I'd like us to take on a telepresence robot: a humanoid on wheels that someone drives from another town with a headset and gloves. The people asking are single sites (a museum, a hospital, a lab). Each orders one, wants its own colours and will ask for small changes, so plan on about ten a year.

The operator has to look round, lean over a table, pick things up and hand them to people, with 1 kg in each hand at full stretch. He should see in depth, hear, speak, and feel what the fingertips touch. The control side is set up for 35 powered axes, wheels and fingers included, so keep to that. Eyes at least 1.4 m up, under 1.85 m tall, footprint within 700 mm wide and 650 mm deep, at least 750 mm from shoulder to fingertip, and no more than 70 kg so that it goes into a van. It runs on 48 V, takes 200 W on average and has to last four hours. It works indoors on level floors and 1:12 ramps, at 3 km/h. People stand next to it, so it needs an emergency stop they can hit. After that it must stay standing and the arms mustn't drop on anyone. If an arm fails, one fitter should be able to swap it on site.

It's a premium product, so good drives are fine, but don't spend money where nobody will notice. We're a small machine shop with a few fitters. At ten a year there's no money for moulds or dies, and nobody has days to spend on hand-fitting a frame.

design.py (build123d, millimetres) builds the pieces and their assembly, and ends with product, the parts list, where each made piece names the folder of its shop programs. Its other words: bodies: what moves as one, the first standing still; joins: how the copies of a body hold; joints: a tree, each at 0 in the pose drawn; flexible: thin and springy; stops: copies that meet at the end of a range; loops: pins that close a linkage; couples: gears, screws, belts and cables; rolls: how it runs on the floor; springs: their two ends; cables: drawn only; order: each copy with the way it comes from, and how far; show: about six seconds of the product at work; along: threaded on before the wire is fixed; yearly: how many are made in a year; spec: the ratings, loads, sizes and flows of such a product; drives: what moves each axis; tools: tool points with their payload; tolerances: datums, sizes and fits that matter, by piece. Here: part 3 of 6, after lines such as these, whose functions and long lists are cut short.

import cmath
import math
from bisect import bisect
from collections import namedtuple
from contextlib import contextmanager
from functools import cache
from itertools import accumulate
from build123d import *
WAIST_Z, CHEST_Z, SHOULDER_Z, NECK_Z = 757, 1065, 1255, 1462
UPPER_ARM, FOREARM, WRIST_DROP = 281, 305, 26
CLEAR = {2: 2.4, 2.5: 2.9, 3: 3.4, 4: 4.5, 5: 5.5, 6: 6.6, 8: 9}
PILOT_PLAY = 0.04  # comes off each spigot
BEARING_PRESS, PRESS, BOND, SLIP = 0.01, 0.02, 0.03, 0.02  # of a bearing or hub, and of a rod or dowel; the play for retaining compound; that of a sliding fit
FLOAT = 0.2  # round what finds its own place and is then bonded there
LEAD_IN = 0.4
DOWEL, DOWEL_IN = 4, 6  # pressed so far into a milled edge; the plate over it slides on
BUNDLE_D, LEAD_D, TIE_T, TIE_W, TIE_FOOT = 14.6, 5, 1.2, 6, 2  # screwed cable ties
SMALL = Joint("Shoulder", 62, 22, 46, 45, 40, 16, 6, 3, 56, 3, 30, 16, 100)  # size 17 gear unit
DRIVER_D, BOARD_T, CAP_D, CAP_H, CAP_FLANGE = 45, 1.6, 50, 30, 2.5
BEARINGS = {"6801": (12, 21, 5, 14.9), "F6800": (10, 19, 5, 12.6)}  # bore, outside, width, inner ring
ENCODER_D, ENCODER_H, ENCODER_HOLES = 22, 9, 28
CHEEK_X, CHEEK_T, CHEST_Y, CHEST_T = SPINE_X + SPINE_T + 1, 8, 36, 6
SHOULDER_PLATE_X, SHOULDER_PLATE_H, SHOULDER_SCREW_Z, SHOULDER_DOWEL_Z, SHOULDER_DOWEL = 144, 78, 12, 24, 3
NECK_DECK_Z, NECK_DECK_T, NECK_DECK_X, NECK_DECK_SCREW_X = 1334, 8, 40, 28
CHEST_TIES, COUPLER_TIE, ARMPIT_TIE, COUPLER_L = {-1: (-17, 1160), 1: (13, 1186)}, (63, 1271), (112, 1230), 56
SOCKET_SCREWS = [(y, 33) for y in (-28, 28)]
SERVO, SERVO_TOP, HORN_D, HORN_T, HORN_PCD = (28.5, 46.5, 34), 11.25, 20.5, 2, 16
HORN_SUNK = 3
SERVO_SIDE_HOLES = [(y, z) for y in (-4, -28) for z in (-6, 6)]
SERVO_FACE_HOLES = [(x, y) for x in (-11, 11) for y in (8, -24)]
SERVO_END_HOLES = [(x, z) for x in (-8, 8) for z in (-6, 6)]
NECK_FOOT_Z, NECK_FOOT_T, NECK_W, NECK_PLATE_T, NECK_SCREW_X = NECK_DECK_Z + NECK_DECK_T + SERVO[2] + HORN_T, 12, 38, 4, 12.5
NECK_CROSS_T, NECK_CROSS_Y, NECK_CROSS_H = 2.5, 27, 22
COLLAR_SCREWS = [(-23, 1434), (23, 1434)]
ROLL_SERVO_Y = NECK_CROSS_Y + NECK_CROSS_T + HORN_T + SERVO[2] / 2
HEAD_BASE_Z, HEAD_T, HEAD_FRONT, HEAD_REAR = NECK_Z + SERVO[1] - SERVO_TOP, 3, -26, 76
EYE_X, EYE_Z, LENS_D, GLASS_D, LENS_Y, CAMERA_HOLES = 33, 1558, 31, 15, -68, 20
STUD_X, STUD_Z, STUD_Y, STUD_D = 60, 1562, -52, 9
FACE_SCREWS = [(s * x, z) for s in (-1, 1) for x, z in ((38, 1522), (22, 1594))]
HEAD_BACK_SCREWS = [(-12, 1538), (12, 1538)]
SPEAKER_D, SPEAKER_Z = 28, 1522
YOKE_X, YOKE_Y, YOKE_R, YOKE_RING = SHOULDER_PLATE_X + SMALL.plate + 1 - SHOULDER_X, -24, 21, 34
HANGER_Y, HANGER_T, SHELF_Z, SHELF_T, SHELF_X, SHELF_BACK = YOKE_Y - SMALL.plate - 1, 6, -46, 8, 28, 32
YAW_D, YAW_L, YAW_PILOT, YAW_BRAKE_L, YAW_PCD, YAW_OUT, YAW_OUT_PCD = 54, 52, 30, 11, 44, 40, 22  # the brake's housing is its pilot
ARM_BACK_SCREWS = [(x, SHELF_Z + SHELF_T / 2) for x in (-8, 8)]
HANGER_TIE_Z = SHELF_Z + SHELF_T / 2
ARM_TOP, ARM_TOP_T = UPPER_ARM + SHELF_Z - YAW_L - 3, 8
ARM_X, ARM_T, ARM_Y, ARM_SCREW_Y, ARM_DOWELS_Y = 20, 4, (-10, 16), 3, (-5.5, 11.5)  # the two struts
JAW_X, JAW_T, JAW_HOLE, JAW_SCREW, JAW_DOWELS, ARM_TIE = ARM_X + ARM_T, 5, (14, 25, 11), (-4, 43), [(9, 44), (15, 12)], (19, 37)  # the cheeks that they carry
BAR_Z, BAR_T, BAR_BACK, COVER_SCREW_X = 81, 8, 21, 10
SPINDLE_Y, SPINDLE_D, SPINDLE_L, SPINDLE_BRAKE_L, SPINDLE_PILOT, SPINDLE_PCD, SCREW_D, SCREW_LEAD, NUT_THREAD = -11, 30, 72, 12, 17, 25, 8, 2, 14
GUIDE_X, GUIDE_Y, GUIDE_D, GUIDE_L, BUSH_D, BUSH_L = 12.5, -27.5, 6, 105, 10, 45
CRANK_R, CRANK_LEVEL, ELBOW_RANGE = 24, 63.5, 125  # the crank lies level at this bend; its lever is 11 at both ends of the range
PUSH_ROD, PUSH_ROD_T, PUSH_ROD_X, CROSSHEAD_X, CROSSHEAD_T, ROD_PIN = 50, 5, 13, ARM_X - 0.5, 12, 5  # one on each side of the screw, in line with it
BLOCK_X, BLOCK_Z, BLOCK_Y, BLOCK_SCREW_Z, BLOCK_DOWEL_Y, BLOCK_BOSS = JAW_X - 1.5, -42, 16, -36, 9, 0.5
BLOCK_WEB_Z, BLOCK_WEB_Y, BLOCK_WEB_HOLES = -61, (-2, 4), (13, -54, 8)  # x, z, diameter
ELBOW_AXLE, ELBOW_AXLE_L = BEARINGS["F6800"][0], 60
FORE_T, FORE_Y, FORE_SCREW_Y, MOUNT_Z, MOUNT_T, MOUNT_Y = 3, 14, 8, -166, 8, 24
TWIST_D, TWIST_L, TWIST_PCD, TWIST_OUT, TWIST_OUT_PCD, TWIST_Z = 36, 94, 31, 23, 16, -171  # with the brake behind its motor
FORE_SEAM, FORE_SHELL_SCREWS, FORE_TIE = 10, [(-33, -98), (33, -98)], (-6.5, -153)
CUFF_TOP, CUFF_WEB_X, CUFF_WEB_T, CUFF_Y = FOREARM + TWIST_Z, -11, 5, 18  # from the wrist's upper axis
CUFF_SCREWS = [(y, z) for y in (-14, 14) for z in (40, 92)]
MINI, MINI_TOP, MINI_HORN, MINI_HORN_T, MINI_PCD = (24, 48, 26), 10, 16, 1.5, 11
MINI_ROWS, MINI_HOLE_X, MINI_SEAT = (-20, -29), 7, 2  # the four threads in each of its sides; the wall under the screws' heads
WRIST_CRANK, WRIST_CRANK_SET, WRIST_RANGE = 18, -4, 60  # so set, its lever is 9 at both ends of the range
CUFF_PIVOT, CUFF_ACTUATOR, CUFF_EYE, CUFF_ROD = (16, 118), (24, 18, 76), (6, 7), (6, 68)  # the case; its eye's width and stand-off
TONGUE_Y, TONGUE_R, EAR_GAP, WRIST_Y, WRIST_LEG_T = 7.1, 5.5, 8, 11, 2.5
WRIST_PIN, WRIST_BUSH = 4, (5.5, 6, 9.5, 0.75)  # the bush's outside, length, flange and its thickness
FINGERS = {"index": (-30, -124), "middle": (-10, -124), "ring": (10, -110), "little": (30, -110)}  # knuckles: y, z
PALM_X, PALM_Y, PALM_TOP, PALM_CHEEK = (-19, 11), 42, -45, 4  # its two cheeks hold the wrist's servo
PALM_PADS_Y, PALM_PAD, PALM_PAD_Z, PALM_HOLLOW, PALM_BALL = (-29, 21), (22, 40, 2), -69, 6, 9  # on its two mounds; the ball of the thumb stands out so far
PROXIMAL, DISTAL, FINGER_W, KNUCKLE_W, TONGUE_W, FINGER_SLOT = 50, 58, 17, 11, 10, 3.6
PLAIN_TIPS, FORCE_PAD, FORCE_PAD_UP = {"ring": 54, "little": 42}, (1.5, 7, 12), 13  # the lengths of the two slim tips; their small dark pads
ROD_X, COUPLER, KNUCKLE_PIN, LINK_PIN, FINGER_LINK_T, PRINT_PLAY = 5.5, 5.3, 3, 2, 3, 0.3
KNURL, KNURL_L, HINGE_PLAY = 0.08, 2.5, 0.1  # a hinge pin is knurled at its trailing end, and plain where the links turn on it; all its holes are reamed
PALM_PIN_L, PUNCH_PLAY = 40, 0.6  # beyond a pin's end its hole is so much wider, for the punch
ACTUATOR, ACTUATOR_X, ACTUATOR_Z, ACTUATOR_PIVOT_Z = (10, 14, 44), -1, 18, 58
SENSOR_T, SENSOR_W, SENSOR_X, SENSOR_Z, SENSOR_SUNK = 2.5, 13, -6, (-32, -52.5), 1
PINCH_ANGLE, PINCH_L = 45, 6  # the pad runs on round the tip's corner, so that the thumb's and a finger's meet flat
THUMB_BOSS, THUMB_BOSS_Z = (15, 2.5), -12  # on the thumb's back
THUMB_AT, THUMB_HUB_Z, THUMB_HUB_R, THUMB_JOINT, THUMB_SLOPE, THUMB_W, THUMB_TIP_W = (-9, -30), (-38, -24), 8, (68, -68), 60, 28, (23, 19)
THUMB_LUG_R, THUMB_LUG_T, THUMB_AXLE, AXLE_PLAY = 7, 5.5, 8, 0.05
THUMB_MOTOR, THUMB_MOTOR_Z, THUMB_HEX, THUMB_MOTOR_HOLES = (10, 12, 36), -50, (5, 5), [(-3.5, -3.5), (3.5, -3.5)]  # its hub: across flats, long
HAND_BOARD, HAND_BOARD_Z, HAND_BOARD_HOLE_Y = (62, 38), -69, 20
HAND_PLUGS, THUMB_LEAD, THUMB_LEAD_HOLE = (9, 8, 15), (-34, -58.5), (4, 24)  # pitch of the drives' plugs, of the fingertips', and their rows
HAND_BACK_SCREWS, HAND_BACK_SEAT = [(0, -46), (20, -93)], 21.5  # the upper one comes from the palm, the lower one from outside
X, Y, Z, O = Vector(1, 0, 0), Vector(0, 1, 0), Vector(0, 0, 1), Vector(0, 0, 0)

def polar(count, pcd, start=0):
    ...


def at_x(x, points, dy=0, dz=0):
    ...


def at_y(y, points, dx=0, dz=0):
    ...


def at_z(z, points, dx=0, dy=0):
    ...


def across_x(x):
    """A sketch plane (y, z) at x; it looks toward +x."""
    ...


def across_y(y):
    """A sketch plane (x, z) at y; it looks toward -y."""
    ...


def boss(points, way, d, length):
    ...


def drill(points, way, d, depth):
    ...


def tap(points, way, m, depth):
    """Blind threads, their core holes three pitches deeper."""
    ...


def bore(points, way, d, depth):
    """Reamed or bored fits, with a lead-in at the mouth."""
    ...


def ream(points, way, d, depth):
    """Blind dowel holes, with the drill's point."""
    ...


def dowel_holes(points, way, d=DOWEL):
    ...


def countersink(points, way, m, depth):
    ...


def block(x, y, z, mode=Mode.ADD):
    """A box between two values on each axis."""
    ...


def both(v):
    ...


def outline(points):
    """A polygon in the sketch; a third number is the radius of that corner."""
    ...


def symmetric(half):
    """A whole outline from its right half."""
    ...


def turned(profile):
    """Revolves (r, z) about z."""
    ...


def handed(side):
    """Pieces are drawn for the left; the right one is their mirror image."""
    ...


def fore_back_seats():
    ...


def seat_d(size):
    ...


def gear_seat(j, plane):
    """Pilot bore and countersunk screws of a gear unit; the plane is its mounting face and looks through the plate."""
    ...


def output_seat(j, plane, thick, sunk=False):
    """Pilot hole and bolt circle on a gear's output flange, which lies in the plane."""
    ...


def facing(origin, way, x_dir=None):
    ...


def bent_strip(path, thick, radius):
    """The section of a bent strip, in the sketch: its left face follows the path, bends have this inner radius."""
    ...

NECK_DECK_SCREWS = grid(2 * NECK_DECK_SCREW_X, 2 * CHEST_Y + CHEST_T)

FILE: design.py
@cache
def make_shoulder_plate():
    with BuildPart() as plate:
        with BuildSketch(across_x(SHOULDER_PLATE_X)):
            RectangleRounded(2 * CHEST_Y, SHOULDER_PLATE_H, 4)
        extrude(amount=SMALL.plate)
        gear_seat(SMALL, facing((SHOULDER_PLATE_X, 0, 0), X))
        drill(at_x(SHOULDER_PLATE_X, SOCKET_SCREWS), X, CLEAR[3], SMALL.plate)
        for t in (-1, 1):
            tap([(SHOULDER_PLATE_X + SMALL.plate / 2, t * CHEST_Y, z) for z in both(SHOULDER_SCREW_Z)], -Y * t, 3, 7)
            dowel_holes([(SHOULDER_PLATE_X + SMALL.plate / 2, t * CHEST_Y, z) for z in both(SHOULDER_DOWEL_Z)], -Y * t, SHOULDER_DOWEL)
    return plate.part


@cache
def make_arm_coupler():
    r, end = BUNDLE_D / 2, COUPLER_L / 2
    with BuildPart() as coupler:
        turned([(0, -end), (4, -end), (r, 8 - end), (r, end - 8), (4, end), (0, end)])
    return coupler.part


# ================================================================ neck and head
@cache
def make_neck_deck():
    with BuildPart() as deck:
        with BuildSketch(Plane.XY.offset(NECK_DECK_Z)):
            RectangleRounded(2 * NECK_DECK_X, 2 * (CHEST_Y + CHEST_T + 2), 6)
        extrude(amount=NECK_DECK_T)
        drill([(0, 0, NECK_DECK_Z)], Z, HORN_D + 1, NECK_DECK_T)
        drill(at_z(NECK_DECK_Z, [(x, -y) for x, y in SERVO_FACE_HOLES]), Z, CLEAR[2.5], NECK_DECK_T)
        drill(at_z(NECK_DECK_Z, NECK_DECK_SCREWS), Z, CLEAR[3], NECK_DECK_T)
        drill([(NECK_DECK_X - 14, 12, NECK_DECK_Z)], Z, 14, NECK_DECK_T)  # the head's cables
    return deck.part


def servo_threads():
    """The neck servo's tapped holes: mouth, way in."""
    wide, long, deep = SERVO
    return ([(Vector(s * wide / 2, y, z), -X * s) for s in (-1, 1) for y, z in SERVO_SIDE_HOLES] + [(p, Z) for p in at_z(-deep / 2, SERVO_FACE_HOLES)]
            + [(p, Y) for p in at_y(SERVO_TOP - long, SERVO_END_HOLES)])


def horn_seats(size, d):
    for s in (-1, 1):
        drill([Z * s * size[2] / 2], -Z * s, d + 0.2, HORN_SUNK + 0.1)


@cache
def make_servo_case():
    with BuildPart() as case:
        with BuildSketch():
            with Locations((0, SERVO_TOP - SERVO[1] / 2)):
                RectangleRounded(SERVO[0], SERVO[1], 2)
            Circle(5.05, mode=Mode.SUBTRACT)
        extrude(amount=SERVO[2] / 2, both=True)
        horn_seats(SERVO, HORN_D)
        for mouth, way in servo_threads():
            drill([mouth], way, 2.5, 5.5)
    return case.part


def horn_threads(size, horn_t, pcd):
    return [(p, -Z * s) for s in (-1, 1) for p in at_z(s * (size[2] / 2 + horn_t), polar(4, pcd))]


@cache
def make_servo_horn():
    """Output horn and idler."""
    r, inner, outer = HORN_D / 2, SERVO[2] / 2 - HORN_SUNK, SERVO[2] / 2 + HORN_T
    with BuildPart() as horn:
        turned([(0, -outer), (r, -outer), (r, -inner), (5, -inner), (5, inner), (r, inner), (r, outer), (0, outer)])
        for mouth, way in horn_threads(SERVO, HORN_T, HORN_PCD):
            drill([mouth], way, 2, HORN_T + HORN_SUNK)
    return horn.part


@cache
def make_neck_foot():
    front = -SERVO[0] / 2
    with BuildPart() as foot:
        with BuildSketch(Plane.XY.offset(NECK_FOOT_Z)):
            outline(symmetric([(NECK_W / 2 - 2, front), (NECK_W / 2 - 2, 0, 4), (8, 14, 6)]))
        extrude(amount=NECK_FOOT_T)
        drill(at_z(NECK_FOOT_Z, polar(4, HORN_PCD)), Z, CLEAR[2], NECK_FOOT_T)
        tap([(x, front, NECK_FOOT_Z + NECK_FOOT_T / 2) for x in both(NECK_SCREW_X)], Y, 3, 7)
    return foot.part


NECK_SERVO_SCREWS = [(z, NECK_Z + y) for y, z in SERVO_SIDE_HOLES]


@cache
def make_neck_plate():
    half, ear, z = NECK_W / 2, COLLAR_SCREWS[1][0] + 4.5, COLLAR_SCREWS[1][1]
    with BuildPart() as plate:
        with BuildSketch(across_y(-SERVO[0] / 2)):
            outline(symmetric([(half, NECK_FOOT_Z, 3), (half, z - 6, 1), (ear, z - 5, 2), (ear, z + 5, 2), (SERVO[2] / 2, z + 7, 1), (SERVO[2] / 2, NECK_Z + 8, 4)]))
        extrude(amount=NECK_PLATE_T)
        drill([(x, -SERVO[0] / 2, NECK_FOOT_Z + NECK_FOOT_T / 2) for x in both(NECK_SCREW_X)] + at_y(-SERVO[0] / 2, COLLAR_SCREWS), -Y, CLEAR[3], NECK_PLATE_T)
        drill(at_y(-SERVO[0] / 2, NECK_SERVO_SCREWS), -Y, CLEAR[2.5], NECK_PLATE_T)
    return plate.part


NECK_CROSS_X = SERVO[2] / 2 + HORN_T
NECK_CROSS_PATH = [(NECK_CROSS_X, -NECK_CROSS_H / 2), (NECK_CROSS_X, NECK_CROSS_Y), (-NECK_CROSS_X, NECK_CROSS_Y), (-NECK_CROSS_X, -NECK_CROSS_H / 2)]


@cache
def make_neck_cross():
    with BuildPart() as cross:
        with BuildSketch():
            bent_strip(NECK_CROSS_PATH, NECK_CROSS_T, NECK_CROSS_T)
        extrude(amount=NECK_CROSS_H / 2, both=True)
        with BuildSketch(Plane.YZ):
            Circle(NECK_CROSS_H / 2)
            Rectangle(2 * NECK_CROSS_Y, NECK_CROSS_H, align=(Align.MIN, Align.CENTER))
        extrude(amount=2 * NECK_CROSS_X, both=True, mode=Mode.INTERSECT)
        drill(at_x(-2 * NECK_CROSS_X, polar(4, HORN_PCD)), X, CLEAR[2], 4 * NECK_CROSS_X)
        drill(at_y(NECK_CROSS_Y, polar(4, HORN_PCD)), Y, CLEAR[2], NECK_CROSS_T)
    return cross.part


HEAD_PATH = [(HEAD_FRONT + HEAD_T, 1602), (HEAD_FRONT + HEAD_T, HEAD_BASE_Z + HEAD_T), (HEAD_REAR - HEAD_T, HEAD_BASE_Z + HEAD_T), (HEAD_REAR - HEAD_T, 1546)]
HEAD_HALF = 20
HEAD_PLATE = symmetric([(HEAD_HALF, HEAD_BASE_Z - 1), (HEAD_HALF, 1512), (46, 1514, 5), (50, 1578, 6), (28, 1602, 6)])
CAMERA_SCREWS = [(x + u, EYE_Z + v) for x in both(EYE_X) for u, v in polar(2, CAMERA_HOLES + 6, 90)]

HEAD_SERVO_SCREWS = [(x, ROLL_SERVO_Y + z) for x, z in SERVO_END_HOLES]


@cache
def make_head_frame():
    with BuildPart() as frame:
        with BuildSketch(Plane.YZ):
            bent_strip(HEAD_PATH, HEAD_T, HEAD_T)
        extrude(amount=HEAD_HALF, both=True)
        with BuildSketch(across_y(HEAD_FRONT + HEAD_T)):
            outline(HEAD_PLATE)
            with Locations((0, HEAD_BASE_Z)):
                Rectangle(100, 4 * HEAD_T + 1, mode=Mode.SUBTRACT)
        extrude(amount=HEAD_T)
        drill([(x, HEAD_FRONT, EYE_Z) for x in both(EYE_X)], Y, 15, HEAD_T)
        drill(at_y(HEAD_FRONT, CAMERA_SCREWS), Y, CLEAR[2], HEAD_T)
        drill(at_y(HEAD_FRONT, FACE_SCREWS), Y, CLEAR[3], HEAD_T)
        drill([(0, HEAD_FRONT, SPEAKER_Z)], Y, 8, HEAD_T)
        drill(at_y(HEAD_REAR, HEAD_BACK_SCREWS), -Y, 3, HEAD_T)
        drill(at_z(HEAD_BASE_Z, HEAD_SERVO_SCREWS), Z, CLEAR[2.5], HEAD_T)
    return frame.part


@cache
def make_camera():
    """z looks forward from the head frame's back; M12 x 0.5 lens mount."""
    with BuildPart() as camera:
        block(both(13), both(CAMERA_HOLES / 2 + 6), (-2, 0))
        block(both(13), both(CAMERA_HOLES / 2), (-12, -2))
        boss([O], Z, 14, 8)
        drill([O + Z * 8], -Z, 12, 6)
        drill(at_z(0, polar(2, CAMERA_HOLES + 6, 90)), -Z, CLEAR[2], 2)
    return camera.part


def glass_rim(front):
    """The front glass has a step, which the barrel's lip holds."""
    r = GLASS_D / 2
    return [(r, front - 3), (r, front - 4.5), (r + 1, front - 4.5), (r + 1, front - 6), (0, front - 6)]


@cache
def make_lens():
    front, r = HEAD_FRONT + HEAD_T - LENS_Y, LENS_D / 2
    with BuildPart() as lens:
        turned([(0, 3), (6, 3), (6, 20), (r, 22), (r, front - 1), (r - 1, front), (r - 2.5, front), (r - 3.5, front - 2), (10.5, front - 3), (10, front - 2), *glass_rim(front)])
    return lens.part


@cache
def make_lens_glass():
    front = HEAD_FRONT + HEAD_T - LENS_Y
    with BuildPart() as glass:
        with BuildSketch(Plane.XZ):
            with BuildLine():
                TangentArc((0, front - 1), (GLASS_D / 2, front - 3), tangent=(1, 0))
                Polyline(*glass_rim(front), (0, front - 1))
            make_face()
        revolve(axis=Axis.Z)
    return glass.part


STUD_PROFILE = [(1.5, -8), (2.2, -8), (2.5, -7.7), (2.5, 0), (STUD_D / 2, 0), (STUD_D / 2, 3.5), (STUD_D / 2 - 0.5, 4), (1.5, 4)]


@cache
def make_eye_stud():
    with BuildPart() as stud:
        turned(STUD_PROFILE)
    return stud.part


@cache
def make_microphone():
    with BuildPart() as capsule:
        boss([O], -Z, 6, 5)
    return capsule.part


@cache
def make_speaker():
    with BuildPart() as speaker:
        turned([(0, 0), (9, 0), (9, 6), (SPEAKER_D / 2, 10), (SPEAKER_D / 2, 12), (12, 12), (4, 8), (0, 9)])
    return speaker.part


# ================================================================ upper arm
@cache
def make_shoulder_yoke():
    front = YOKE_Y - SMALL.plate
    with BuildPart() as yoke:
        with BuildSketch(across_y(YOKE_Y)) as ring:
            Circle(YOKE_RING)
            Rectangle(-YOKE_X, 2 * YOKE_R, align=(Align.MAX, Align.CENTER))
            fillet(ring.vertices().group_by(Axis.X)[1], 10)
        extrude(amount=SMALL.plate)
        with BuildSketch(across_x(YOKE_X)):
            outline([(front, -YOKE_R), (YOKE_R, -YOKE_R, YOKE_R - 1), (YOKE_R, YOKE_R, YOKE_R - 1), (front, YOKE_R)])
        extrude(amount=SMALL.plate)
        gear_seat(SMALL, facing((0, YOKE_Y, 0), -Y))
        output_seat(SMALL, facing((YOKE_X, 0, 0), X), SMALL.plate)
    return yoke.part


YAW_SCREWS = polar(4, YAW_PCD, 45)


@cache
def make_arm_hanger():
    """One angle, since the whole arm's moment goes round its corner."""
    front = HANGER_Y - HANGER_T
    with BuildPart() as hanger:
        with BuildSketch(across_y(HANGER_Y)):
            Circle(YOKE_R)
            Rectangle(2 * YOKE_R, -SHELF_Z, align=(Align.CENTER, Align.MAX))
        extrude(amount=HANGER_T)
        with BuildSketch(Plane.XY.offset(SHELF_Z)):
            outline(symmetric([(YOKE_R, front), (YOKE_R, HANGER_Y + 4, 12), (SHELF_X, -10, 15), (SHELF_X, 12, 15), (15, SHELF_BACK)]))
        extrude(amount=SHELF_T)
        output_seat(SMALL, facing((0, HANGER_Y, 0), -Y), HANGER_T)
        bore([Z * SHELF_Z], Z, YAW_PILOT, SHELF_T)
        drill(at_z(SHELF_Z, YAW_SCREWS), Z, CLEAR[3], SHELF_T)
        tap(at_y(SHELF_BACK, ARM_BACK_SCREWS), -Y, 3, 7)
        for s in (-1, 1):  # for a cable tie, on the side that faces the chest
            tap([(s * SHELF_X, 0, HANGER_TIE_Z)], -X * s, 3, 5)
    return hanger.part


@cache
def make_yaw_case():
    pilot = (YAW_PILOT - PILOT_PLAY) / 2
    with BuildPart() as case:
        turned([(0, YAW_BRAKE_L), (pilot - LEAD_IN, YAW_BRAKE_L), (pilot, YAW_BRAKE_L - LEAD_IN), (pilot, 0), (YAW_D / 2, 0, 1), (YAW_D / 2, -YAW_L, 1), (YAW_OUT / 2 + 0.05, -YAW_L),
                (YAW_OUT / 2 + 0.05, 14 - YAW_L), (0, 14 - YAW_L)])
        drill(at_z(0, YAW_SCREWS), -Z, 3, 8)
    return case.part


@cache
def make_yaw_output():
    with BuildPart() as out:
        turned([(0, 13.9 - YAW_L), (YAW_OUT / 2, 13.9 - YAW_L), (YAW_OUT / 2, -YAW_L - 3), (4.98, -YAW_L - 3), (4.98, -YAW_L - 5.6), (4.6, -YAW_L - 6), (0, -YAW_L - 6)])
        drill(at_z(-YAW_L - 3, polar(4, YAW_OUT_PCD, 45)), Z, 3, 8)
    return out.part


ARM_LEVELS = ARM_TOP - ARM_TOP_T / 2, BAR_Z + BAR_T / 2
ARM_SCREWS = [(ARM_SCREW_Y, z) for z in ARM_LEVELS]
ARM_DOWELS = [(y, z) for y in ARM_DOWELS_Y for z in ARM_LEVELS]


def dowelled_ends(z):
    """Two dowels carry the moment into each arm plate; the screw between them only clamps."""
    for s in (-1, 1):
        tap([(s * ARM_X, ARM_SCREW_Y, z)], -X * s, 4, 8.5)
        dowel_holes([(s * ARM_X, y, z) for y in ARM_DOWELS_Y], -X * s)


@cache
def make_arm_top():
    with BuildPart() as top:
        with BuildSketch(Plane.XY.offset(ARM_TOP)):
            outline([(-ARM_X, ARM_Y[0]), (-10, ARM_Y[0] - 3), (10, ARM_Y[0] - 3), (ARM_X, ARM_Y[0]), (ARM_X, ARM_Y[1]), (-ARM_X, ARM_Y[1])])
        extrude(amount=-ARM_TOP_T)
        bore([(0, 0, ARM_TOP)], -Z, 10, ARM_TOP_T)
        drill(at_z(ARM_TOP, polar(4, YAW_OUT_PCD, 45)), -Z, CLEAR[3], ARM_TOP_T)
        dowelled_ends(ARM_LEVELS[0])
    return top.part


@cache
def make_arm_plate():
    front, back = ARM_Y
    with BuildPart() as plate:
        with BuildSketch(Plane.YZ):
            outline([(front, ARM_TOP + 2, 2), (front, 37, 4), (3, 34, 6), (10, 7, 3), (back + 5, 7, 4), (back + 5, 28, 10), (back - 1, 34, 6), (back, 60, 10), (back, ARM_TOP + 2, 2)])
            with Locations((ARM_SCREW_Y, 126)):  # for the motor's leads
                SlotOverall(20, 11, rotation=90, mode=Mode.SUBTRACT)
        extrude(amount=ARM_T / 2, both=True)
        drill(at_x(-ARM_T / 2, ARM_SCREWS), X, CLEAR[4], ARM_T)
        drill(at_x(-ARM_T / 2, ARM_DOWELS + JAW_DOWELS), X, DOWEL + SLIP, ARM_T)
        drill(at_x(-ARM_T / 2, [JAW_SCREW]), X, 5, ARM_T)
    return plate.part


@cache
def make_elbow_cheek():
    """A lobe for its screw, a notch under it, and the bearing's eye."""
    with BuildPart() as cheek:
        with BuildSketch(Plane.YZ):
            outline([(-12, 51, 7), (-12, 36, 6), (2, 30, 6), (2, 20, 6), (-13, 10, 6), (-13, -18, 10), (13, -18, 10), (28, -5, 8), (27, 38, 14), (14, 51, 12)])
            with Locations(JAW_HOLE[:2]):
                Circle(JAW_HOLE[2] / 2, mode=Mode.SUBTRACT)
        extrude(amount=JAW_T / 2, both=True)
        for spots, d in (([(0, 0)], seat_d("F6800")), (polar(2, ENCODER_HOLES, 90), 2.5), ([JAW_SCREW], CLEAR[5]), (JAW_DOWELS, DOWEL - PRESS), ([ARM_TIE], 3)):
            drill(at_x(-JAW_T / 2, spots), X, d, JAW_T)
    return cheek.part


GUIDES, SPINDLE_HOLES = [(x, GUIDE_Y) for x in both(GUIDE_X)], polar(3, SPINDLE_PCD, 90)
SPINDLE_SCREWS = [(x, y + SPINDLE_Y) for x, y in SPINDLE_HOLES]


@cache
def make_guide_bar():
    with BuildPart() as bar:
        with BuildSketch(Plane.XY.offset(BAR_Z)):
            outline(symmetric([(ARM_X, GUIDE_Y - 8, 7), (ARM_X, BAR_BACK - 5), (ARM_X - 5, BAR_BACK)]))
        extrude(amount=BAR_T)
        bore(at_z(BAR_Z + BAR_T, GUIDES), -Z, BUSH_D + FLOAT, BAR_T)
        bore([(0, SPINDLE_Y, BAR_Z + BAR_T)], -Z, SPINDLE_PILOT, BAR_T)
        countersink(at_z(BAR_Z, SPINDLE_SCREWS), Z, 3, BAR_T)
        dowelled_ends(ARM_LEVELS[1])
        tap([(x, BAR_BACK, BAR_Z + BAR_T / 2) for x in both(COVER_SCREW_X)], -Y, 3, 6.5)
    return bar.part


@cache
def make_linear_bush():
    with BuildPart() as bush:
        turned([(GUIDE_D / 2 + 0.02, 0), (BUSH_D / 2 - 0.4, 0), (BUSH_D / 2, 0.4), (BUSH_D / 2, BUSH_L - 0.4), (BUSH_D / 2 - 0.4, BUSH_L), (GUIDE_D / 2 + 0.02, BUSH_L)])
    return bush.part


@cache
def make_pin(d, length):
    with BuildPart() as pin:
        turned([(0, 0), (0.4 * d, 0), (d / 2, d / 10), (d / 2, length - d / 10), (0.4 * d, length), (0, length)])
    return pin.part


@cache
def make_hinge_pin(d, length):
    r, knurl, chamfer_l = (d - SLIP) / 2, (d + KNURL) / 2, d / 10
    with BuildPart() as pin:
        turned([(0, 0), (knurl, 0), (knurl, KNURL_L), (r, KNURL_L), (r, length - chamfer_l), (r - chamfer_l, length), (0, length)])
    return pin.part


@cache
def make_spindle_motor():
    """Thrust bearing, gear and motor, and behind them the brake."""
    r, pilot, brake = SPINDLE_D / 2, (SPINDLE_PILOT - PILOT_PLAY) / 2, SPINDLE_L - SPINDLE_BRAKE_L
    with BuildPart() as motor:
        turned([(SCREW_D / 2 + 0.05, -3), (pilot, -3), (pilot, 0), (r, 0), (r, brake), (r - 1, brake), (r - 1, SPINDLE_L, 1), (0, SPINDLE_L), (0, 20), (SCREW_D / 2 + 0.05, 20)])
        drill(at_z(0, SPINDLE_HOLES), Z, 3, 6)
    return motor.part


@cache
def make_ball_screw():
    with BuildPart() as screw:
        boss([Z * 19.9], -Z, SCREW_D, 19.9 + BAR_Z + BAR_T - 21)
    return screw.part


@cache
def make_ball_nut():
    with BuildPart() as nut:
        turned([(SCREW_D / 2 + 0.05, -CROSSHEAD_T), (NUT_THREAD / 2, -CROSSHEAD_T), (NUT_THREAD / 2, 0), (8.3, 0), (8.3, 8), (SCREW_D / 2 + 0.05, 8)])
    return nut.part


ROD_SLOT = PUSH_ROD_X - PUSH_ROD_T / 2 - 0.5, PUSH_ROD_X + PUSH_ROD_T / 2 + 0.5


@cache
def make_crosshead():
    """The push rods' pins cross the screw's axis, so that their pull doesn't tilt the nut."""
    (inner, outer), floor = ROD_SLOT, SPINDLE_Y - 7
    with BuildPart() as head:
        with BuildSketch():
            outline(symmetric([(5, GUIDE_Y + 2, 3), (5.5, GUIDE_Y - 7, 5), (CROSSHEAD_X, GUIDE_Y - 7, 7), (CROSSHEAD_X, SPINDLE_Y + 6, 2), (outer, SPINDLE_Y + 6), (outer, floor, 2.7), (inner, floor, 2.7), (inner, SPINDLE_Y + 10.5, 7)]))
        extrude(amount=CROSSHEAD_T / 2, both=True)
        bore(at_z(CROSSHEAD_T / 2, GUIDES), -Z, GUIDE_D - PRESS, CROSSHEAD_T)
        drill([(0, SPINDLE_Y, CROSSHEAD_T / 2)], -Z, NUT_THREAD, CROSSHEAD_T)
        drill([(-CROSSHEAD_X, SPINDLE_Y, 0)], X, ROD_PIN - PRESS, 2 * CROSSHEAD_X)
    return head.part


@cache
def make_link(length, eye, waist, thick, hole):
    """A bar from its eye at the origin up z, flat across x."""
    with BuildPart() as link:
        with BuildSketch(Plane.YZ):
            with Locations((0, 0), (0, length)):
                Circle(eye / 2)
            Rectangle(waist, length, align=(Align.CENTER, Align.MIN))
        extrude(amount=thick / 2, both=True)
        drill([(-thick / 2, 0, z) for z in (0, length)], X, hole, thick)
    return link.part


PUSH_ROD_BORE = ROD_PIN + 0.03


def make_push_rod():
    return make_link(PUSH_ROD, 11, 6, PUSH_ROD_T, PUSH_ROD_BORE)


def crank_pin(elbow):
    """(y, z) of the push rods' lower pins at this bend of the elbow."""
    a = math.radians(elbow - CRANK_LEVEL)
    return -CRANK_R * math.cos(a), CRANK_R * math.sin(a)


BLOCK_SLOTS, BLOCK_SLOT_Y = [(-ROD_SLOT[1], -ROD_SLOT[0]), both(SCREW_D / 2 + 1), ROD_SLOT], -4  # for the push rods and the screw's end
BLOCK_BOSS_D, FORE_DOWELS = BEARINGS["F6800"][3] - 0.2, [(y, BLOCK_SCREW_Z) for y in both(BLOCK_DOWEL_Y)]


@cache
def make_elbow_block():
    (front, back), (x, z, d) = BLOCK_WEB_Y, BLOCK_WEB_HOLES
    with BuildPart() as part:
        with BuildSketch(Plane.YZ):
            outline([(-9, 10, 8), (-19, -20, 7), (-BLOCK_Y, BLOCK_Z, 2), (front, BLOCK_Z, 7.5), (front, BLOCK_WEB_Z, 1), (back, BLOCK_WEB_Z, 1), (back, BLOCK_Z, 7.5), (BLOCK_Y, BLOCK_Z, 2),
                     (BLOCK_Y, BLOCK_Z + 13, 4), (10, -18, 8), (10, 10, 8)])
        extrude(amount=BLOCK_X, both=True)
        boss([-X * (BLOCK_X + BLOCK_BOSS)], X, BLOCK_BOSS_D, 2 * (BLOCK_X + BLOCK_BOSS))  # the bearings' inner rings stand against its ends
        for slot in BLOCK_SLOTS:
            block(slot, (-30, BLOCK_SLOT_Y), (BLOCK_WEB_Z, 20), Mode.SUBTRACT)
        bore([X * (BLOCK_X + BLOCK_BOSS)], -X, ELBOW_AXLE, 2 * (BLOCK_X + BLOCK_BOSS))
        drill(at_x(-BLOCK_X, [crank_pin(0)]), X, ROD_PIN - PRESS, 2 * BLOCK_X)
        for s in (-1, 1):
            tap([(s * BLOCK_X, 0, BLOCK_SCREW_Z)], -X * s, 4, 8.5)
            dowel_holes(at_x(s * BLOCK_X, FORE_DOWELS), -X * s)
        tap(fore_back_seats()[:2], -Y, 3, 6.5)
        drill([(u, front, z) for u in both(x)], Y, d, back - front)
    return part.part


# ================================================================ forearm and wrist
FORE_SCREWS = [(0, BLOCK_SCREW_Z), *((y, MOUNT_Z + MOUNT_T / 2) for y in both(FORE_SCREW_Y))]


@cache
def make_forearm_plate():
    with BuildPart() as plate:
        with BuildSketch(Plane.YZ):
            outline(symmetric([(FORE_Y, MOUNT_Z - 1.5, 3), (FORE_Y, BLOCK_SCREW_Z + 6, 4)]))
            with Locations((0, -108)):
                SlotOverall(80, 13, rotation=90, mode=Mode.SUBTRACT)
        extrude(amount=FORE_T / 2, both=True)
        drill(at_x(-FORE_T / 2, FORE_SCREWS), X, CLEAR[4], FORE_T)
        drill(at_x(-FORE_T / 2, FORE_DOWELS), X, DOWEL + SLIP, FORE_T)
        drill(at_x(-FORE_T / 2, [FORE_TIE]), X, 3, FORE_T)
    return plate.part


@cache
def make_twist_mount():
    with BuildPart() as mount:
        with BuildSketch(Plane.XY.offset(MOUNT_Z)):
            outline(symmetric([(10, -MOUNT_Y + 2, 6), (BLOCK_X, -FORE_Y), (BLOCK_X, FORE_Y), (10, MOUNT_Y, 6)]))
        extrude(amount=MOUNT_T)
        drill([(0, 0, MOUNT_Z)], Z, TWIST_OUT + 1, MOUNT_T)
        countersink(at_z(MOUNT_Z, TWIST_SCREWS), Z, 3, MOUNT_T)
        for s in (-1, 1):
            tap([(s * BLOCK_X, y, MOUNT_Z + MOUNT_T / 2) for y in both(FORE_SCREW_Y)], -X * s, 4, 8.5)
        tap(fore_back_seats()[2:], -Y, 3, 6.5)
    return mount.part


TWIST_SCREWS = polar(2, TWIST_PCD, 60) + polar(2, TWIST_PCD, 120)


@cache
def make_twist_case():
    with BuildPart() as case:
        turned([(8.05, 0), (TWIST_D / 2, 0), (TWIST_D / 2, 34), (17, 34), (17, TWIST_L, 1), (0, TWIST_L), (0, 16), (8.05, 16)])
        drill(at_z(0, TWIST_SCREWS), Z, 3, 7)
    return case.part


@cache
def make_twist_output():
    face = TWIST_Z - MOUNT_Z - MOUNT_T
    with BuildPart() as out:
        turned([(0, 15.9), (8, 15.9), (8, -0.1), (TWIST_OUT / 2, -0.1), (TWIST_OUT / 2, face), (2.98, face), (2.98, face - 2.6), (2.6, face - 3), (0, face - 3)])
        drill(at_z(face, polar(4, TWIST_OUT_PCD, 45)), Z, 3, 7)
    return out.part


CUFF_FLANGE_T, CUFF_FOOT_Z, CUFF_LUG_R, CUFF_CORNER = 5, 26, 5, 2.6
CUFF_UNDER, CUFF_LUG_X = CUFF_TOP - CUFF_FLANGE_T, (CUFF_PIVOT[0] - CUFF_LUG_R, CUFF_PIVOT[0] + CUFF_LUG_R)
CUFF_FORK = symmetric([(CUFF_EYE[0] / 2 + 0.1, CUFF_PIVOT[1] - 12, CUFF_CORNER), (CUFF_EYE[0] / 2 + 0.1, CUFF_PIVOT[1] + 8, CUFF_CORNER)])


@cache
def make_cuff_frame():
    """A flange with the actuator's fork, a web, and the tongue on which the wrist rocks."""
    back, (near, far), (x, z) = CUFF_WEB_X - CUFF_WEB_T, CUFF_LUG_X, CUFF_PIVOT
    with BuildPart() as frame:
        with BuildSketch(Plane.XZ):
            outline([(back, CUFF_TOP), (far, CUFF_TOP, 3), (far, z - CUFF_LUG_R, 4.5), (near, z - CUFF_LUG_R, 4.5), (near, CUFF_UNDER, CUFF_CORNER), (CUFF_WEB_X, CUFF_UNDER, CUFF_CORNER),
                     (CUFF_WEB_X, CUFF_FOOT_Z + 3, 4.5), (TONGUE_R, CUFF_FOOT_Z - 6, 6), (TONGUE_R, 0), (-TONGUE_R, 0), (-TONGUE_R, 14, 6), (back, CUFF_FOOT_Z - 2, 4)])
            Circle(TONGUE_R)
        extrude(amount=CUFF_Y, both=True)
        for s in (-1, 1):
            block(both(20), (s * TONGUE_Y, s * CUFF_Y), (-TONGUE_R, CUFF_FOOT_Z + 6), Mode.SUBTRACT)
            block((0, far), (s * TONGUE_Y, s * CUFF_Y), (z - CUFF_LUG_R, CUFF_UNDER), Mode.SUBTRACT)
        with BuildSketch(across_x(near)):
            outline(CUFF_FORK)
        extrude(amount=far - near, mode=Mode.SUBTRACT)
        drill([-Y * TONGUE_Y], Y, WRIST_BUSH[0], 2 * TONGUE_Y)
        drill([(x, -TONGUE_Y, z)], Y, WRIST_PIN - PRESS, 2 * TONGUE_Y)
        bore([Z * CUFF_TOP], -Z, 6, CUFF_FLANGE_T)
        drill(at_z(CUFF_TOP, polar(4, TWIST_OUT_PCD, 45)), -Z, CLEAR[3], CUFF_FLANGE_T)
        drill(at_x(back, CUFF_SCREWS), X, CLEAR[3], CUFF_WEB_T)
    return frame.part


@cache
def make_cuff_actuator():
    """It hangs from its eye at the origin."""
    (wide, deep, long), (eye, off) = CUFF_ACTUATOR, CUFF_EYE
    with BuildPart() as case:
        with BuildSketch(Plane.XY.offset(-off)):
            RectangleRounded(wide, deep, 5)
        extrude(amount=-long)
        with BuildSketch(Plane.XZ):
            SlotCenterPoint((0, -off / 2), (0, 0), 9)
            Circle((WRIST_PIN + BOND) / 2, mode=Mode.SUBTRACT)
        extrude(amount=eye / 2, both=True)
        drill([-Z * (off + long)], Z, CUFF_ROD[0] + 0.1, 50)
    return case.part


@cache
def make_cuff_rod():
    """Its cross tube fills the gap between the wrist cross's ears."""
    with BuildPart() as plunger:
        boss([O], Z, *CUFF_ROD)
        boss([Y * (0.3 - EAR_GAP)], Y, 8, 2 * (EAR_GAP - 0.3))
        drill([-Y * EAR_GAP], Y, WRIST_PIN + BOND, 2 * EAR_GAP)
    return plunger.part


@cache
def make_flanged_bush(pin, outside, length, flange, thick):
    r, hole = outside / 2 + PRESS, pin / 2 + 0.02
    with BuildPart() as bush:
        turned([(hole, -thick), (flange / 2, -thick), (flange / 2, 0), (r, 0), (r, length - thick - 0.5), (r - 0.3, length - thick), (hole, length - thick)])
    return bush.part


def mini_threads():
    return [(Vector(s * MINI[0] / 2, y, z), -X * s) for s in (-1, 1) for y in MINI_ROWS for z in both(MINI_HOLE_X)]


@cache
def make_mini_case():
    with BuildPart() as case:
        with BuildSketch():
            with Locations((0, MINI_TOP - MINI[1] / 2)):
                RectangleRounded(MINI[0], MINI[1], 3)
            Circle(3.05, mode=Mode.SUBTRACT)
        extrude(amount=MINI[2] / 2, both=True)
        horn_seats(MINI, MINI_HORN)
        for mouth, way in mini_threads():
            drill([mouth], way, 2.5, 5)
    return case.part


@cache
def make_mini_horn():
    r, inner, outer = MINI_HORN / 2, MINI[2] / 2 - HORN_SUNK, MINI[2] / 2 + MINI_HORN_T
    with BuildPart() as horn:
        turned([(0, -outer), (r, -outer), (r, -inner), (3, -inner), (3, inner), (r, inner), (r, outer), (0, outer)])
        for mouth, way in horn_threads(MINI, MINI_HORN_T, MINI_PCD):
            drill([mouth], way, 2, MINI_HORN_T + HORN_SUNK)
    return horn.part


def wrist_crank(flex):
    """The crank pin of the wrist cross at this bend."""
    return Vector(WRIST_CRANK, 0, 0).rotate(Axis.Y, -flex - WRIST_CRANK_SET)


WRIST_X = MINI[2] / 2 + MINI_HORN_T
WRIST_BRIDGE, WRIST_LEG = (-8, -11.5), MINI_HORN / 2
WRIST_SIDE = symmetric([(WRIST_LEG, -WRIST_DROP - WRIST_LEG, WRIST_LEG - 0.5), (WRIST_LEG, -WRIST_DROP + 6, 4), (WRIST_Y, WRIST_BRIDGE[1]), (WRIST_Y, 10)])


@cache
def make_wrist_cross():
    outer, leg, pin = WRIST_X + WRIST_LEG_T, WRIST_LEG, wrist_crank(0)
    tip = WRIST_CRANK + 4.5
    with BuildPart() as cross:
        with BuildSketch(Plane.XZ):
            outline([(-outer, -WRIST_DROP - leg), (-outer, WRIST_BRIDGE[0], 3), (-TONGUE_R, WRIST_BRIDGE[0], 2.6), (-TONGUE_R, TONGUE_R, 5), (tip, 3.5, 4), (tip, -6, 4), (outer, WRIST_BRIDGE[0], 2.6),
                     (outer, -WRIST_DROP - leg), (WRIST_X, -WRIST_DROP - leg), (WRIST_X, WRIST_BRIDGE[1], 2.6), (-WRIST_X, WRIST_BRIDGE[1], 2.6), (-WRIST_X, -WRIST_DROP - leg)])
        extrude(amount=WRIST_Y, both=True)
        with BuildSketch(Plane.YZ):
            outline(WRIST_SIDE)
        extrude(amount=tip, both=True, mode=Mode.INTERSECT)
        block(both(tip), both(EAR_GAP), (WRIST_BRIDGE[0], 10), Mode.SUBTRACT)
        drill([-Y * WRIST_Y, pin - Y * WRIST_Y], Y, WRIST_PIN - PRESS, 2 * WRIST_Y)
        drill(at_x(-outer, polar(4, MINI_PCD), dz=-WRIST_DROP), X, CLEAR[2], 2 * outer)
    return cross.part


# ================================================================ hand: sintered PA12, dyed black
def actuator_pocket(y, knuckle, top):
    """In the palm: the pocket in which an actuator swings, and its rod's way."""
    wide, low = ACTUATOR[1] / 2 + PRINT_PLAY, knuckle + ACTUATOR_Z
    block((ACTUATOR_X - PRINT_PLAY, top), (y - wide, y + wide), (low - 0.6, low + ACTUATOR[2] + 0.6), Mode.SUBTRACT)
    block((ROD_X - 3, top), (y - 2.5, y + 2.5), (knuckle, low), Mode.SUBTRACT)


KNUCKLE_LUG = [(-8.5, 13), (-8.5, 3, 2), (-4.5, -4.5, 3), (4.5, -4.5, 4), (6, 13)]
PALM_PINS = [(KNUCKLE_PIN, 0, 0), (LINK_PIN, -COUPLER, COUPLER), (LINK_PIN, ROD_X, ACTUATOR_PIVOT_Z)]  # of knuckles, links and actuators: diameter, x, height over the knuckle
THUMB_MOTOR_SEAT = THUMB_AT[0] + THUMB_MOTOR[0] / 2 + 3
UPPER_LUG_Z, LOWER_LUG_Z, THUMB_PIN_Z = THUMB_HUB_Z[1] + PRINT_PLAY, THUMB_HUB_Z[0] - PRINT_PLAY, sum(THUMB_HUB_Z) / 2
AXLE_ENDS = THUMB_MOTOR_Z + 1, UPPER_LUG_Z + THUMB_LUG_T


def palm_pins():
    """(diameter, mouth, way in) of the six pins that cross half the palm each, and end in its middle."""
    rows = (FINGERS["index"][1], -PALM_Y, Y), (FINGERS["little"][1], PALM_Y - 2, -Y)
    return [(d, Vector(x, y, z + up), way) for z, y, way in rows for d, x, up in PALM_PINS]


def servo_screws(s):
    """Side by side on the little finger's side; on the thumb's, one above the other, beside its axle."""
    holes = [(x, MINI_ROWS[1]) for x in both(MINI_HOLE_X)] if s > 0 else [(MINI_HOLE_X, z) for z in MINI_ROWS]
    return [Vector(x, s * (MINI[0] / 2 + MINI_SEAT), z) for x, z in holes]


@cache
def make_palm(side=1):
    (inner, outer), socket, bottom, (x, y) = PALM_X, MINI[0] / 2, MINI_TOP - MINI[1], THUMB_AT
    (_, low), (_, high), cheek, r = FINGERS["index"], FINGERS["little"], socket + PALM_CHEEK, THUMB_LUG_R
    with BuildPart() as palm:
        with BuildSketch(across_x(inner)):
            outline([(-cheek, -15, 2), (cheek, -15, 2), (cheek + 1, -32, 8), (PALM_Y - 2, PALM_TOP + 1, 8), (PALM_Y - 2, high + 12), (0, high + 12), (0, low + 12), (-PALM_Y, low + 12),
                     (-PALM_Y, -96, 20), (-PALM_Y - PALM_BALL, -68, 30), (-PALM_Y - PALM_BALL, -58, 8), (-PALM_Y, PALM_TOP, 5), (-cheek - 3, PALM_TOP, 2), (-cheek, -30)])
        extrude(amount=outer - inner)
        with BuildSketch(Plane.XZ):  # the palm's face thins toward the knuckles
            outline([(-MINI[2] / 2, 0), (-MINI[2] / 2, bottom - 2), (inner, PALM_TOP - 2, 4), (inner, -91, 8), (-9, low + 10), (outer, low + 10), (outer, 0)])
        extrude(amount=2 * PALM_Y, both=True, mode=Mode.INTERSECT)
        (a, b), (c, d) = ([middle + half for half in both(PALM_PAD[0] / 2 + 2)] for middle in PALM_PADS_Y)
        with BuildSketch():  # two mounds with a hollow between them, and bevelled flanks
            outline([(outer, -PALM_Y - PALM_BALL - 1), (-2, -PALM_Y - PALM_BALL - 1), (inner, a, 3), (inner, b, 5), (inner + PALM_HOLLOW + 2, (b + c) / 2, 9), (inner, c, 5), (inner, d, 3), (-6, PALM_Y - 1),
                     (outer, PALM_Y - 1)])
        extrude(amount=low, mode=Mode.INTERSECT)
        for z, thick in ((UPPER_LUG_Z, THUMB_LUG_T), (PALM_TOP, LOWER_LUG_Z - PALM_TOP)):  # the thumb's axle runs in two lugs
            with BuildSketch(Plane.XY.offset(z)):
                outline([(x - 3, -socket - 1), (x - 3, y), (x + r, y), (x + 12, -socket - 1)])
                with Locations(THUMB_AT):
                    Circle(r)
            extrude(amount=thick)
        for z, ys in ((low, (-PALM_Y, 0)), (high, (0, PALM_Y - 2))):
            with BuildSketch(across_y(ys[1])):
                outline([(u, v + z, *corner) for u, v, *corner in KNUCKLE_LUG])
            extrude(amount=ys[1] - ys[0])
        block(both(20), both(socket), (bottom - 0.2, 0), Mode.SUBTRACT)  # the cheeks spring by what the sintering strays
        for s in (-1, 1):
            drill(servo_screws(s), -Y * s, CLEAR[2.5], MINI_SEAT)
            drill(servo_screws(s), Y * s, 5.2, 6)
        for middle, z in FINGERS.values():
            block(both(20), (middle - KNUCKLE_W / 2 - PRINT_PLAY, middle + KNUCKLE_W / 2 + PRINT_PLAY), (z - 10, z + 12), Mode.SUBTRACT)
            actuator_pocket(middle, z, outer)
        for d, mouth, way in palm_pins():  # their holes go right through, so that a punch drives them out
            bore([mouth], way, d, abs(mouth.Y) + 2)
            drill([mouth + way * (abs(mouth.Y) + 2)], way, d + PUNCH_PLAY, PALM_Y + PALM_BALL)
            drill([mouth], -way, d + 2 * PUNCH_PLAY, PALM_BALL)
        wide = THUMB_MOTOR[1] / 2 + PRINT_PLAY
        block((inner - 1, x + THUMB_MOTOR[0] / 2), (y - wide, y + wide), (THUMB_MOTOR_Z - THUMB_MOTOR[2] - PRINT_PLAY, LOWER_LUG_Z - THUMB_LUG_T), Mode.SUBTRACT)
        bore([(x, y, AXLE_ENDS[1])], -Z, THUMB_AXLE, AXLE_ENDS[1] - PALM_TOP)
        drill(at_x(x, THUMB_MOTOR_HOLES, y, THUMB_MOTOR_Z), X, CLEAR[2], outer - x)
        drill(at_x(THUMB_MOTOR_SEAT, THUMB_MOTOR_HOLES, y, THUMB_MOTOR_Z), X, 4.4, outer - x)
        drill([(x, *THUMB_LEAD)], X, 3, outer - x)
        drill([(outer, *HAND_BACK_SCREWS[0])], -X, CLEAR[2], outer)
        drill([(0, *HAND_BACK_SCREWS[0])], -X, 4.8, 20)
        drill([(outer, *HAND_BACK_SCREWS[1]), *((outer, u, HAND_BOARD_Z) for u in both(HAND_BOARD_HOLE_Y))], -X, 1.8, 8)
        handed(side)
    return palm.part


def axle_profile():
    r, (low, high) = (THUMB_AXLE - AXLE_PLAY) / 2, AXLE_ENDS
    return [(r - LEAD_IN, low), (r, low + LEAD_IN), (r, high - LEAD_IN), (r - LEAD_IN, high)]


AXLE_SOCKET, AXLE_SOCKET_L = THUMB_HEX[0] + HINGE_PLAY, THUMB_HEX[1] - 0.2


@cache
def make_thumb_axle():
    """Its two journals, 20 apart, bear the grip (42 N each, 77 at the peak). The gearmotor's hub has play in its socket, and only turns it."""
    with BuildPart() as axle:
        turned([(0, AXLE_ENDS[0]), *axle_profile(), (0, AXLE_ENDS[1])])
        ream([Z * AXLE_ENDS[0]], Z, AXLE_SOCKET, AXLE_SOCKET_L + 3)
        with BuildSketch(Plane.XY.offset(AXLE_ENDS[0])):
            RegularPolygon(AXLE_SOCKET / 2, 6, major_radius=False)
        extrude(amount=AXLE_SOCKET_L, mode=Mode.SUBTRACT)
        drill([(0, -THUMB_AXLE, THUMB_PIN_Z)], Y, KNUCKLE_PIN, 2 * THUMB_AXLE)
    return axle.part


@cache
def make_palm_pad():
    wide, long, thick = PALM_PAD
    with BuildPart() as pad:
        with BuildSketch(Plane.YZ):
            RectangleRounded(wide, long, 7)
        extrude(amount=thick / 2, both=True)
    return pad.part


def knuckle():
    """Hub and lever by which an actuator's rod bends a finger or thumb."""
    way = Vector(1, 1).normalized()
    with BuildSketch(Plane.XZ) as hub:
        Circle(4.2)
        SlotCenterPoint(way * 4, way * 8, 6.4)
        outline([(-3.6, 0), (-3.6, -8), (-8, -14), (8, -14), (8, 4)])
        with Locations((ROD_X, ROD_X)):
            Circle(LINK_PIN / 2, mode=Mode.SUBTRACT)
        Circle((KNUCKLE_PIN + HINGE_PLAY) / 2, mode=Mode.SUBTRACT)
    extrude(hub.sketch, amount=KNUCKLE_W / 2, both=True)


@cache
def make_finger_base():
    with BuildPart() as finger:
        with BuildSketch(Plane.XZ):
            outline([(-8, -13), (8, -13), (8.5, -26), (6.5, -PROXIMAL + 6), (6.5, -PROXIMAL - 6.5, 6), (-6.5, -PROXIMAL - 6.5, 6), (-6.5, -PROXIMAL + 8), (-8, -PROXIMAL + 14)])
        extrude(amount=FINGER_W / 2, both=True)
        with BuildSketch(Plane.XY):
            RectangleRounded(17.2, FINGER_W + 0.2, 4)
        extrude(amount=-2 * PROXIMAL, mode=Mode.INTERSECT)
        knuckle()
        block(both(12), both(FINGER_SLOT / 2), (-15, 12), Mode.SUBTRACT)
        block((-12, 5.5), both(FINGER_SLOT / 2), (-PROXIMAL, 0), Mode.SUBTRACT)  # the link runs in this slot
        block((0, 12), both(FINGER_SLOT / 2), (-PROXIMAL, -32), Mode.SUBTRACT)
        block(both(12), both(TONGUE_W / 2 + PRINT_PLAY), (-PROXIMAL - 8, -PROXIMAL + 11.5), Mode.SUBTRACT)
        drill([(0, -FINGER_W, -PROXIMAL)], Y, KNUCKLE_PIN, 2 * FINGER_W)
    return finger.part


def pad_line(out, more=0):
    """(x, z) along a sensor pad, so far out from its seat: down the fingertip, and round its corner."""
    angle, (top, knee) = math.radians(PINCH_ANGLE), SENSOR_Z
    x, z, run = SENSOR_X - out, knee - out * math.tan(angle / 2), PINCH_L + out * math.tan(angle / 2) + more
    return [(x, top), (x, z), (x + run * math.sin(angle), z - run * math.cos(angle))]

def fingertip(wide, back, corner):
    """The body of an end link that feels: back is its ridge (x, z) from the joint to the tip, and corner the radius of the ridge's edges."""
    (face, _), (_, knee), _ = pad_line(SENSOR_SUNK)
    start, ridge = back[0][1], max(x for x, *_ in back)
    with BuildSketch(Plane.XZ) as side:
        outline([(-4, start), *back, (face + (DISTAL + knee) * math.tan(math.radians(PINCH_ANGLE)), -DISTAL), (face, knee), (face, start - 7)])
    extrude(side.sketch, amount=wide / 2, both=True)
    with BuildSketch(Plane(O, x_dir=Y, z_dir=-Z)) as rounding:
        outline(symmetric([(wide / 2 + 0.1, face - 0.1, 3), (wide / 2 + 0.1, ridge + 0.1, corner)]))
    extrude(rounding.sketch, amount=2 * DISTAL, mode=Mode.INTERSECT)
    with BuildSketch(Plane.XZ) as seat:
        outline(pad_line(0, PINCH_L) + pad_line(SENSOR_T, PINCH_L)[::-1])
    extrude(seat.sketch, amount=SENSOR_W / 2 + 0.1, both=True, mode=Mode.SUBTRACT)


def plain_tip(length):
    with BuildSketch(Plane.XZ) as side:
        outline([(-4, -7.5), (6, -7.5), (6.5, -length / 2, 40), (3, -length, 4), (-7, -length, 4), (-7, -14.5)])
    extrude(side.sketch, amount=FINGER_W / 2, both=True)
    with BuildSketch(Plane.YZ) as taper:
        outline(symmetric([(FINGER_W / 2 - 2, -length - 0.1, 5), (FINGER_W / 2, -7)]))
    extrude(taper.sketch, amount=FINGER_W, both=True, mode=Mode.INTERSECT)
    with BuildSketch(Plane.XY) as rounding:
        RectangleRounded(14.2, FINGER_W + 0.2, 5)
    extrude(rounding.sketch, amount=-2 * length, mode=Mode.INTERSECT)
    with Locations((SENSOR_X, 0, FORCE_PAD_UP - length)):
        Box(*(v + FLOAT for v in FORCE_PAD), align=(Align.MAX, Align.CENTER, Align.CENTER), mode=Mode.SUBTRACT)


@cache
def make_finger_tip(plain=None):
    with BuildPart() as tip:
        if plain:
            plain_tip(PLAIN_TIPS[plain])
        else:
            fingertip(FINGER_W, [(6, -7.5), (6.5, -23, 8), (14, -32, 2), (11, -DISTAL, 3)], 4)
        with BuildSketch(Plane.XZ):
            Circle(4.2)
            SlotCenterPoint((COUPLER / 2, COUPLER / 2), (COUPLER, COUPLER), 5.6)
            outline([(-4, 0), (-4, -9), (6, -9), (7.5, 4)])
            Circle((KNUCKLE_PIN + HINGE_PLAY) / 2, mode=Mode.SUBTRACT)
        extrude(amount=TONGUE_W / 2, both=True)
        block(both(12), both(FINGER_SLOT / 2), (-5, 12), Mode.SUBTRACT)
        drill([(COUPLER, -FINGER_W, COUPLER)], Y, LINK_PIN, 2 * FINGER_W)
    return tip.part


@cache
def make_thumb_tip():
    """Tapered and round-backed, with a boss just below its joint."""
    root, end = THUMB_TIP_W
    with BuildPart() as tip:
        fingertip(root, [(7, -8), (11, -35, 6), (7, -DISTAL, 5)], 9)
        with BuildSketch(Plane.YZ):
            outline(symmetric([(end / 2, -DISTAL - 0.1, 6), (root / 2 - 0.1, -16, 12), (root / 2 - 2, -7)]))
        extrude(amount=root, both=True, mode=Mode.INTERSECT)
        knuckle()
        boss([(0, 0, THUMB_BOSS_Z)], X, THUMB_BOSS[0], 8 + THUMB_BOSS[1])
        block(both(12), both(FINGER_SLOT / 2), (-2.5, 12), Mode.SUBTRACT)
    return tip.part


THUMB_SLANT = Pos(THUMB_JOINT[0], 0, THUMB_JOINT[1]) * Rot(0, -THUMB_SLOPE, 0)  # the thumb's joint, seen from its swing axis


@cache
def make_thumb_base():
    """Its back is closed and humped; the actuator lies in it from the palm's side."""
    (low, high), half, roof, wide = THUMB_HUB_Z, THUMB_W / 2, ACTUATOR_X + ACTUATOR[0] + 2.5, ACTUATOR[1] / 2 + PRINT_PLAY
    with BuildPart() as limb:
        with BuildSketch(Plane.XZ):
            outline([(-8.5, 11), (-8.5, 3), (-4.5, -5, 3), (5, -5, 4), (15, 7, 6), (26, 33, 8), (14, 73, 4), (-2, 66), (-10, 48, 6), (-10, 16)])
        extrude(amount=half, both=True)
        with BuildSketch(Plane(Z * 80, x_dir=Y, z_dir=-Z)):
            outline(symmetric([(half + 0.1, -10.1, 5), (half + 0.1, 11, 10), (6, 27)]))
        extrude(amount=90, mode=Mode.INTERSECT)
        with BuildSketch(Plane.XZ):  # the rib on its back
            outline([(roof, 14), (22, 14, 1.5), (23, 28), (roof, 28)])
        extrude(amount=3.5, both=True)
        drill([-Y * THUMB_W], Y, KNUCKLE_PIN, 2 * THUMB_W)
        drill([(ROD_X, -THUMB_W, ACTUATOR_PIVOT_Z)], Y, LINK_PIN, 2 * THUMB_W)
        drill(at_y(-THUMB_W, [THUMB_LEAD_HOLE]), Y, 4, 2 * THUMB_W)  # through both cheeks, for the leads of either hand
    with BuildPart() as room:
        block((-20, roof), both(wide), (ACTUATOR_Z - 0.6, ACTUATOR_Z + ACTUATOR[2] + 0.6))
        block((-20, roof), both(2.5), (0, ACTUATOR_Z))
        block((-20, roof), both(KNUCKLE_W / 2 + PRINT_PLAY), (-10, 12))
        block((0, 20), both(KNUCKLE_W / 2 + PRINT_PLAY), (-10, 6))
    with BuildPart() as thumb:
        add(THUMB_SLANT * limb.part)
        with BuildSketch(Plane.XY.offset(low)):
            Circle(THUMB_HUB_R)
            Rectangle(18, 2 * THUMB_HUB_R, align=(Align.MIN, Align.CENTER))
        extrude(amount=high - low)
        add(THUMB_SLANT * room.part, mode=Mode.SUBTRACT)
        bore([Z * high], -Z, THUMB_AXLE, high - low)
        bore([(0, -THUMB_HUB_R, THUMB_PIN_Z)], Y, KNUCKLE_PIN, 2 * THUMB_HUB_R)
    return thumb.part


@cache
def make_finger_actuator():
    """It hangs from its cross hole at the origin."""
    back, mouth = ACTUATOR_X - ROD_X, ACTUATOR_Z - ACTUATOR_PIVOT_Z
    with BuildPart() as case:
        block((back, back + ACTUATOR[0]), both(ACTUATOR[1] / 2), (mouth, mouth + ACTUATOR[2]))
        chamfer(case.edges().filter_by(Axis.Z), 1)
        block(both(2.05), both(FINGER_LINK_T / 2 + 0.05), (mouth, mouth + 20), Mode.SUBTRACT)
        drill([-Y * ACTUATOR[1]], Y, LINK_PIN + BOND, 2 * ACTUATOR[1])
    return case.part


@cache
def make_finger_rod():
    with BuildPart() as plunger:
        block((-2, 2), both(FINGER_LINK_T / 2), (0, ACTUATOR_Z + 19.5 - ROD_X))
        boss([-Y * FINGER_LINK_T / 2], Y, 4, FINGER_LINK_T)
        drill([-Y * FINGER_LINK_T / 2], Y, LINK_PIN + BOND, FINGER_LINK_T)
    return plunger.part


@cache
def make_touch_sensor():
    with BuildPart() as pad:
        with BuildSketch(Plane.XZ):
            outline(pad_line(0) + [(*p, 1.2) for p in reversed(pad_line(SENSOR_T))])
        extrude(amount=SENSOR_W / 2, both=True)
        with Locations([(SENSOR_X - SENSOR_T, 0, sum(SENSOR_Z) / 2 + z) for z in (-4.5, 0, 4.5)]):  # tread
            Box(1.2, SENSOR_W - 4, 1, mode=Mode.SUBTRACT)
    return pad.part


@cache
def make_force_pad():
    with BuildPart() as pad:
        Box(*FORCE_PAD, align=(Align.MAX, Align.CENTER, Align.CENTER))
    return pad.part


@cache
def make_thumb_motor():
    with BuildPart() as motor:
        block(both(THUMB_MOTOR[0] / 2), both(THUMB_MOTOR[1] / 2), (-THUMB_MOTOR[2], 0))
        drill([O], -Z, 3.06, 8)
        drill(at_x(THUMB_MOTOR[0] / 2, THUMB_MOTOR_HOLES), -X, 2, 4)
    return motor.part


@cache
def make_thumb_shaft():
    with BuildPart() as shaft:
        boss([-Z * 7.9], Z, 3, 10)
        with BuildSketch(Plane.XY.offset(0.6)):
            RegularPolygon(THUMB_HEX[0] / 2, 6, major_radius=False)
        extrude(amount=THUMB_HEX[1])
    return shaft.part


@cache
def make_hand_board():
    with BuildPart() as board:
        with BuildSketch():
            Rectangle(*HAND_BOARD)
        extrude(amount=BOARD_T)
        drill([(x, 0, 0) for x in both(HAND_BOARD_HOLE_Y)], Z, 2.4, BOARD_T)
    return board.part


# ================================================================ screws
HEADS = {"ISO4762": {2: (3.8, 2, 1.5), 2.5: (4.5, 2.5, 2), 3: (5.5, 3, 2.5), 4: (7, 4, 3), 5: (8.5, 5, 4), 6: (10, 6, 5), 8: (13, 8, 6)},  # head across, high, key
         "ISO7380": {2.5: (4.7, 1.3, 1.5), 3: (5.7, 1.65, 2), 4: (7.6, 2.2, 2.5), 5: (9.5, 2.75, 3)}, "ISO10642": {3: (6.72, 0, 2), 4: (8.96, 0, 2.5), 5: (11.2, 0, 3)}, "TAPPING": {2.2: (4.2, 1.8, 1.2), 2.9: (5.5, 2.4, 1.8)}}


@cache
def make_screw(kind, d, length):
    (across, high, key), r = HEADS[kind][d], d / 2
    head = {"ISO4762": [(r, 0), (across / 2, 0), (across / 2, high)], "ISO10642": [(r, r - across / 2), (across / 2, 0)]}.get(kind, [(r, 0), (across / 2, 0), (across / 2, 0.3 * high), (0.3 * across, high)])
    tip = [(0.2, -length), (r, 0.8 * d - length)] if kind == "TAPPING" else [(0.76 * r, -length), (r, 0.24 * r - length)]
    with BuildPart() as screw:
        turned([(0, -length), *tip, *head, (0, high)])
        with BuildSketch(Plane.XY.offset(high)):
            RegularPolygon(key / 2, 6, major_radius=False)
        extrude(amount=-0.4 * d, mode=Mode.SUBTRACT)
    return screw.part


@cache
def make_insert():
    with BuildPart() as insert:
        turned([(1.5, 0), (2, 0), (2, -6), (1.5, -6)])
    return insert.part
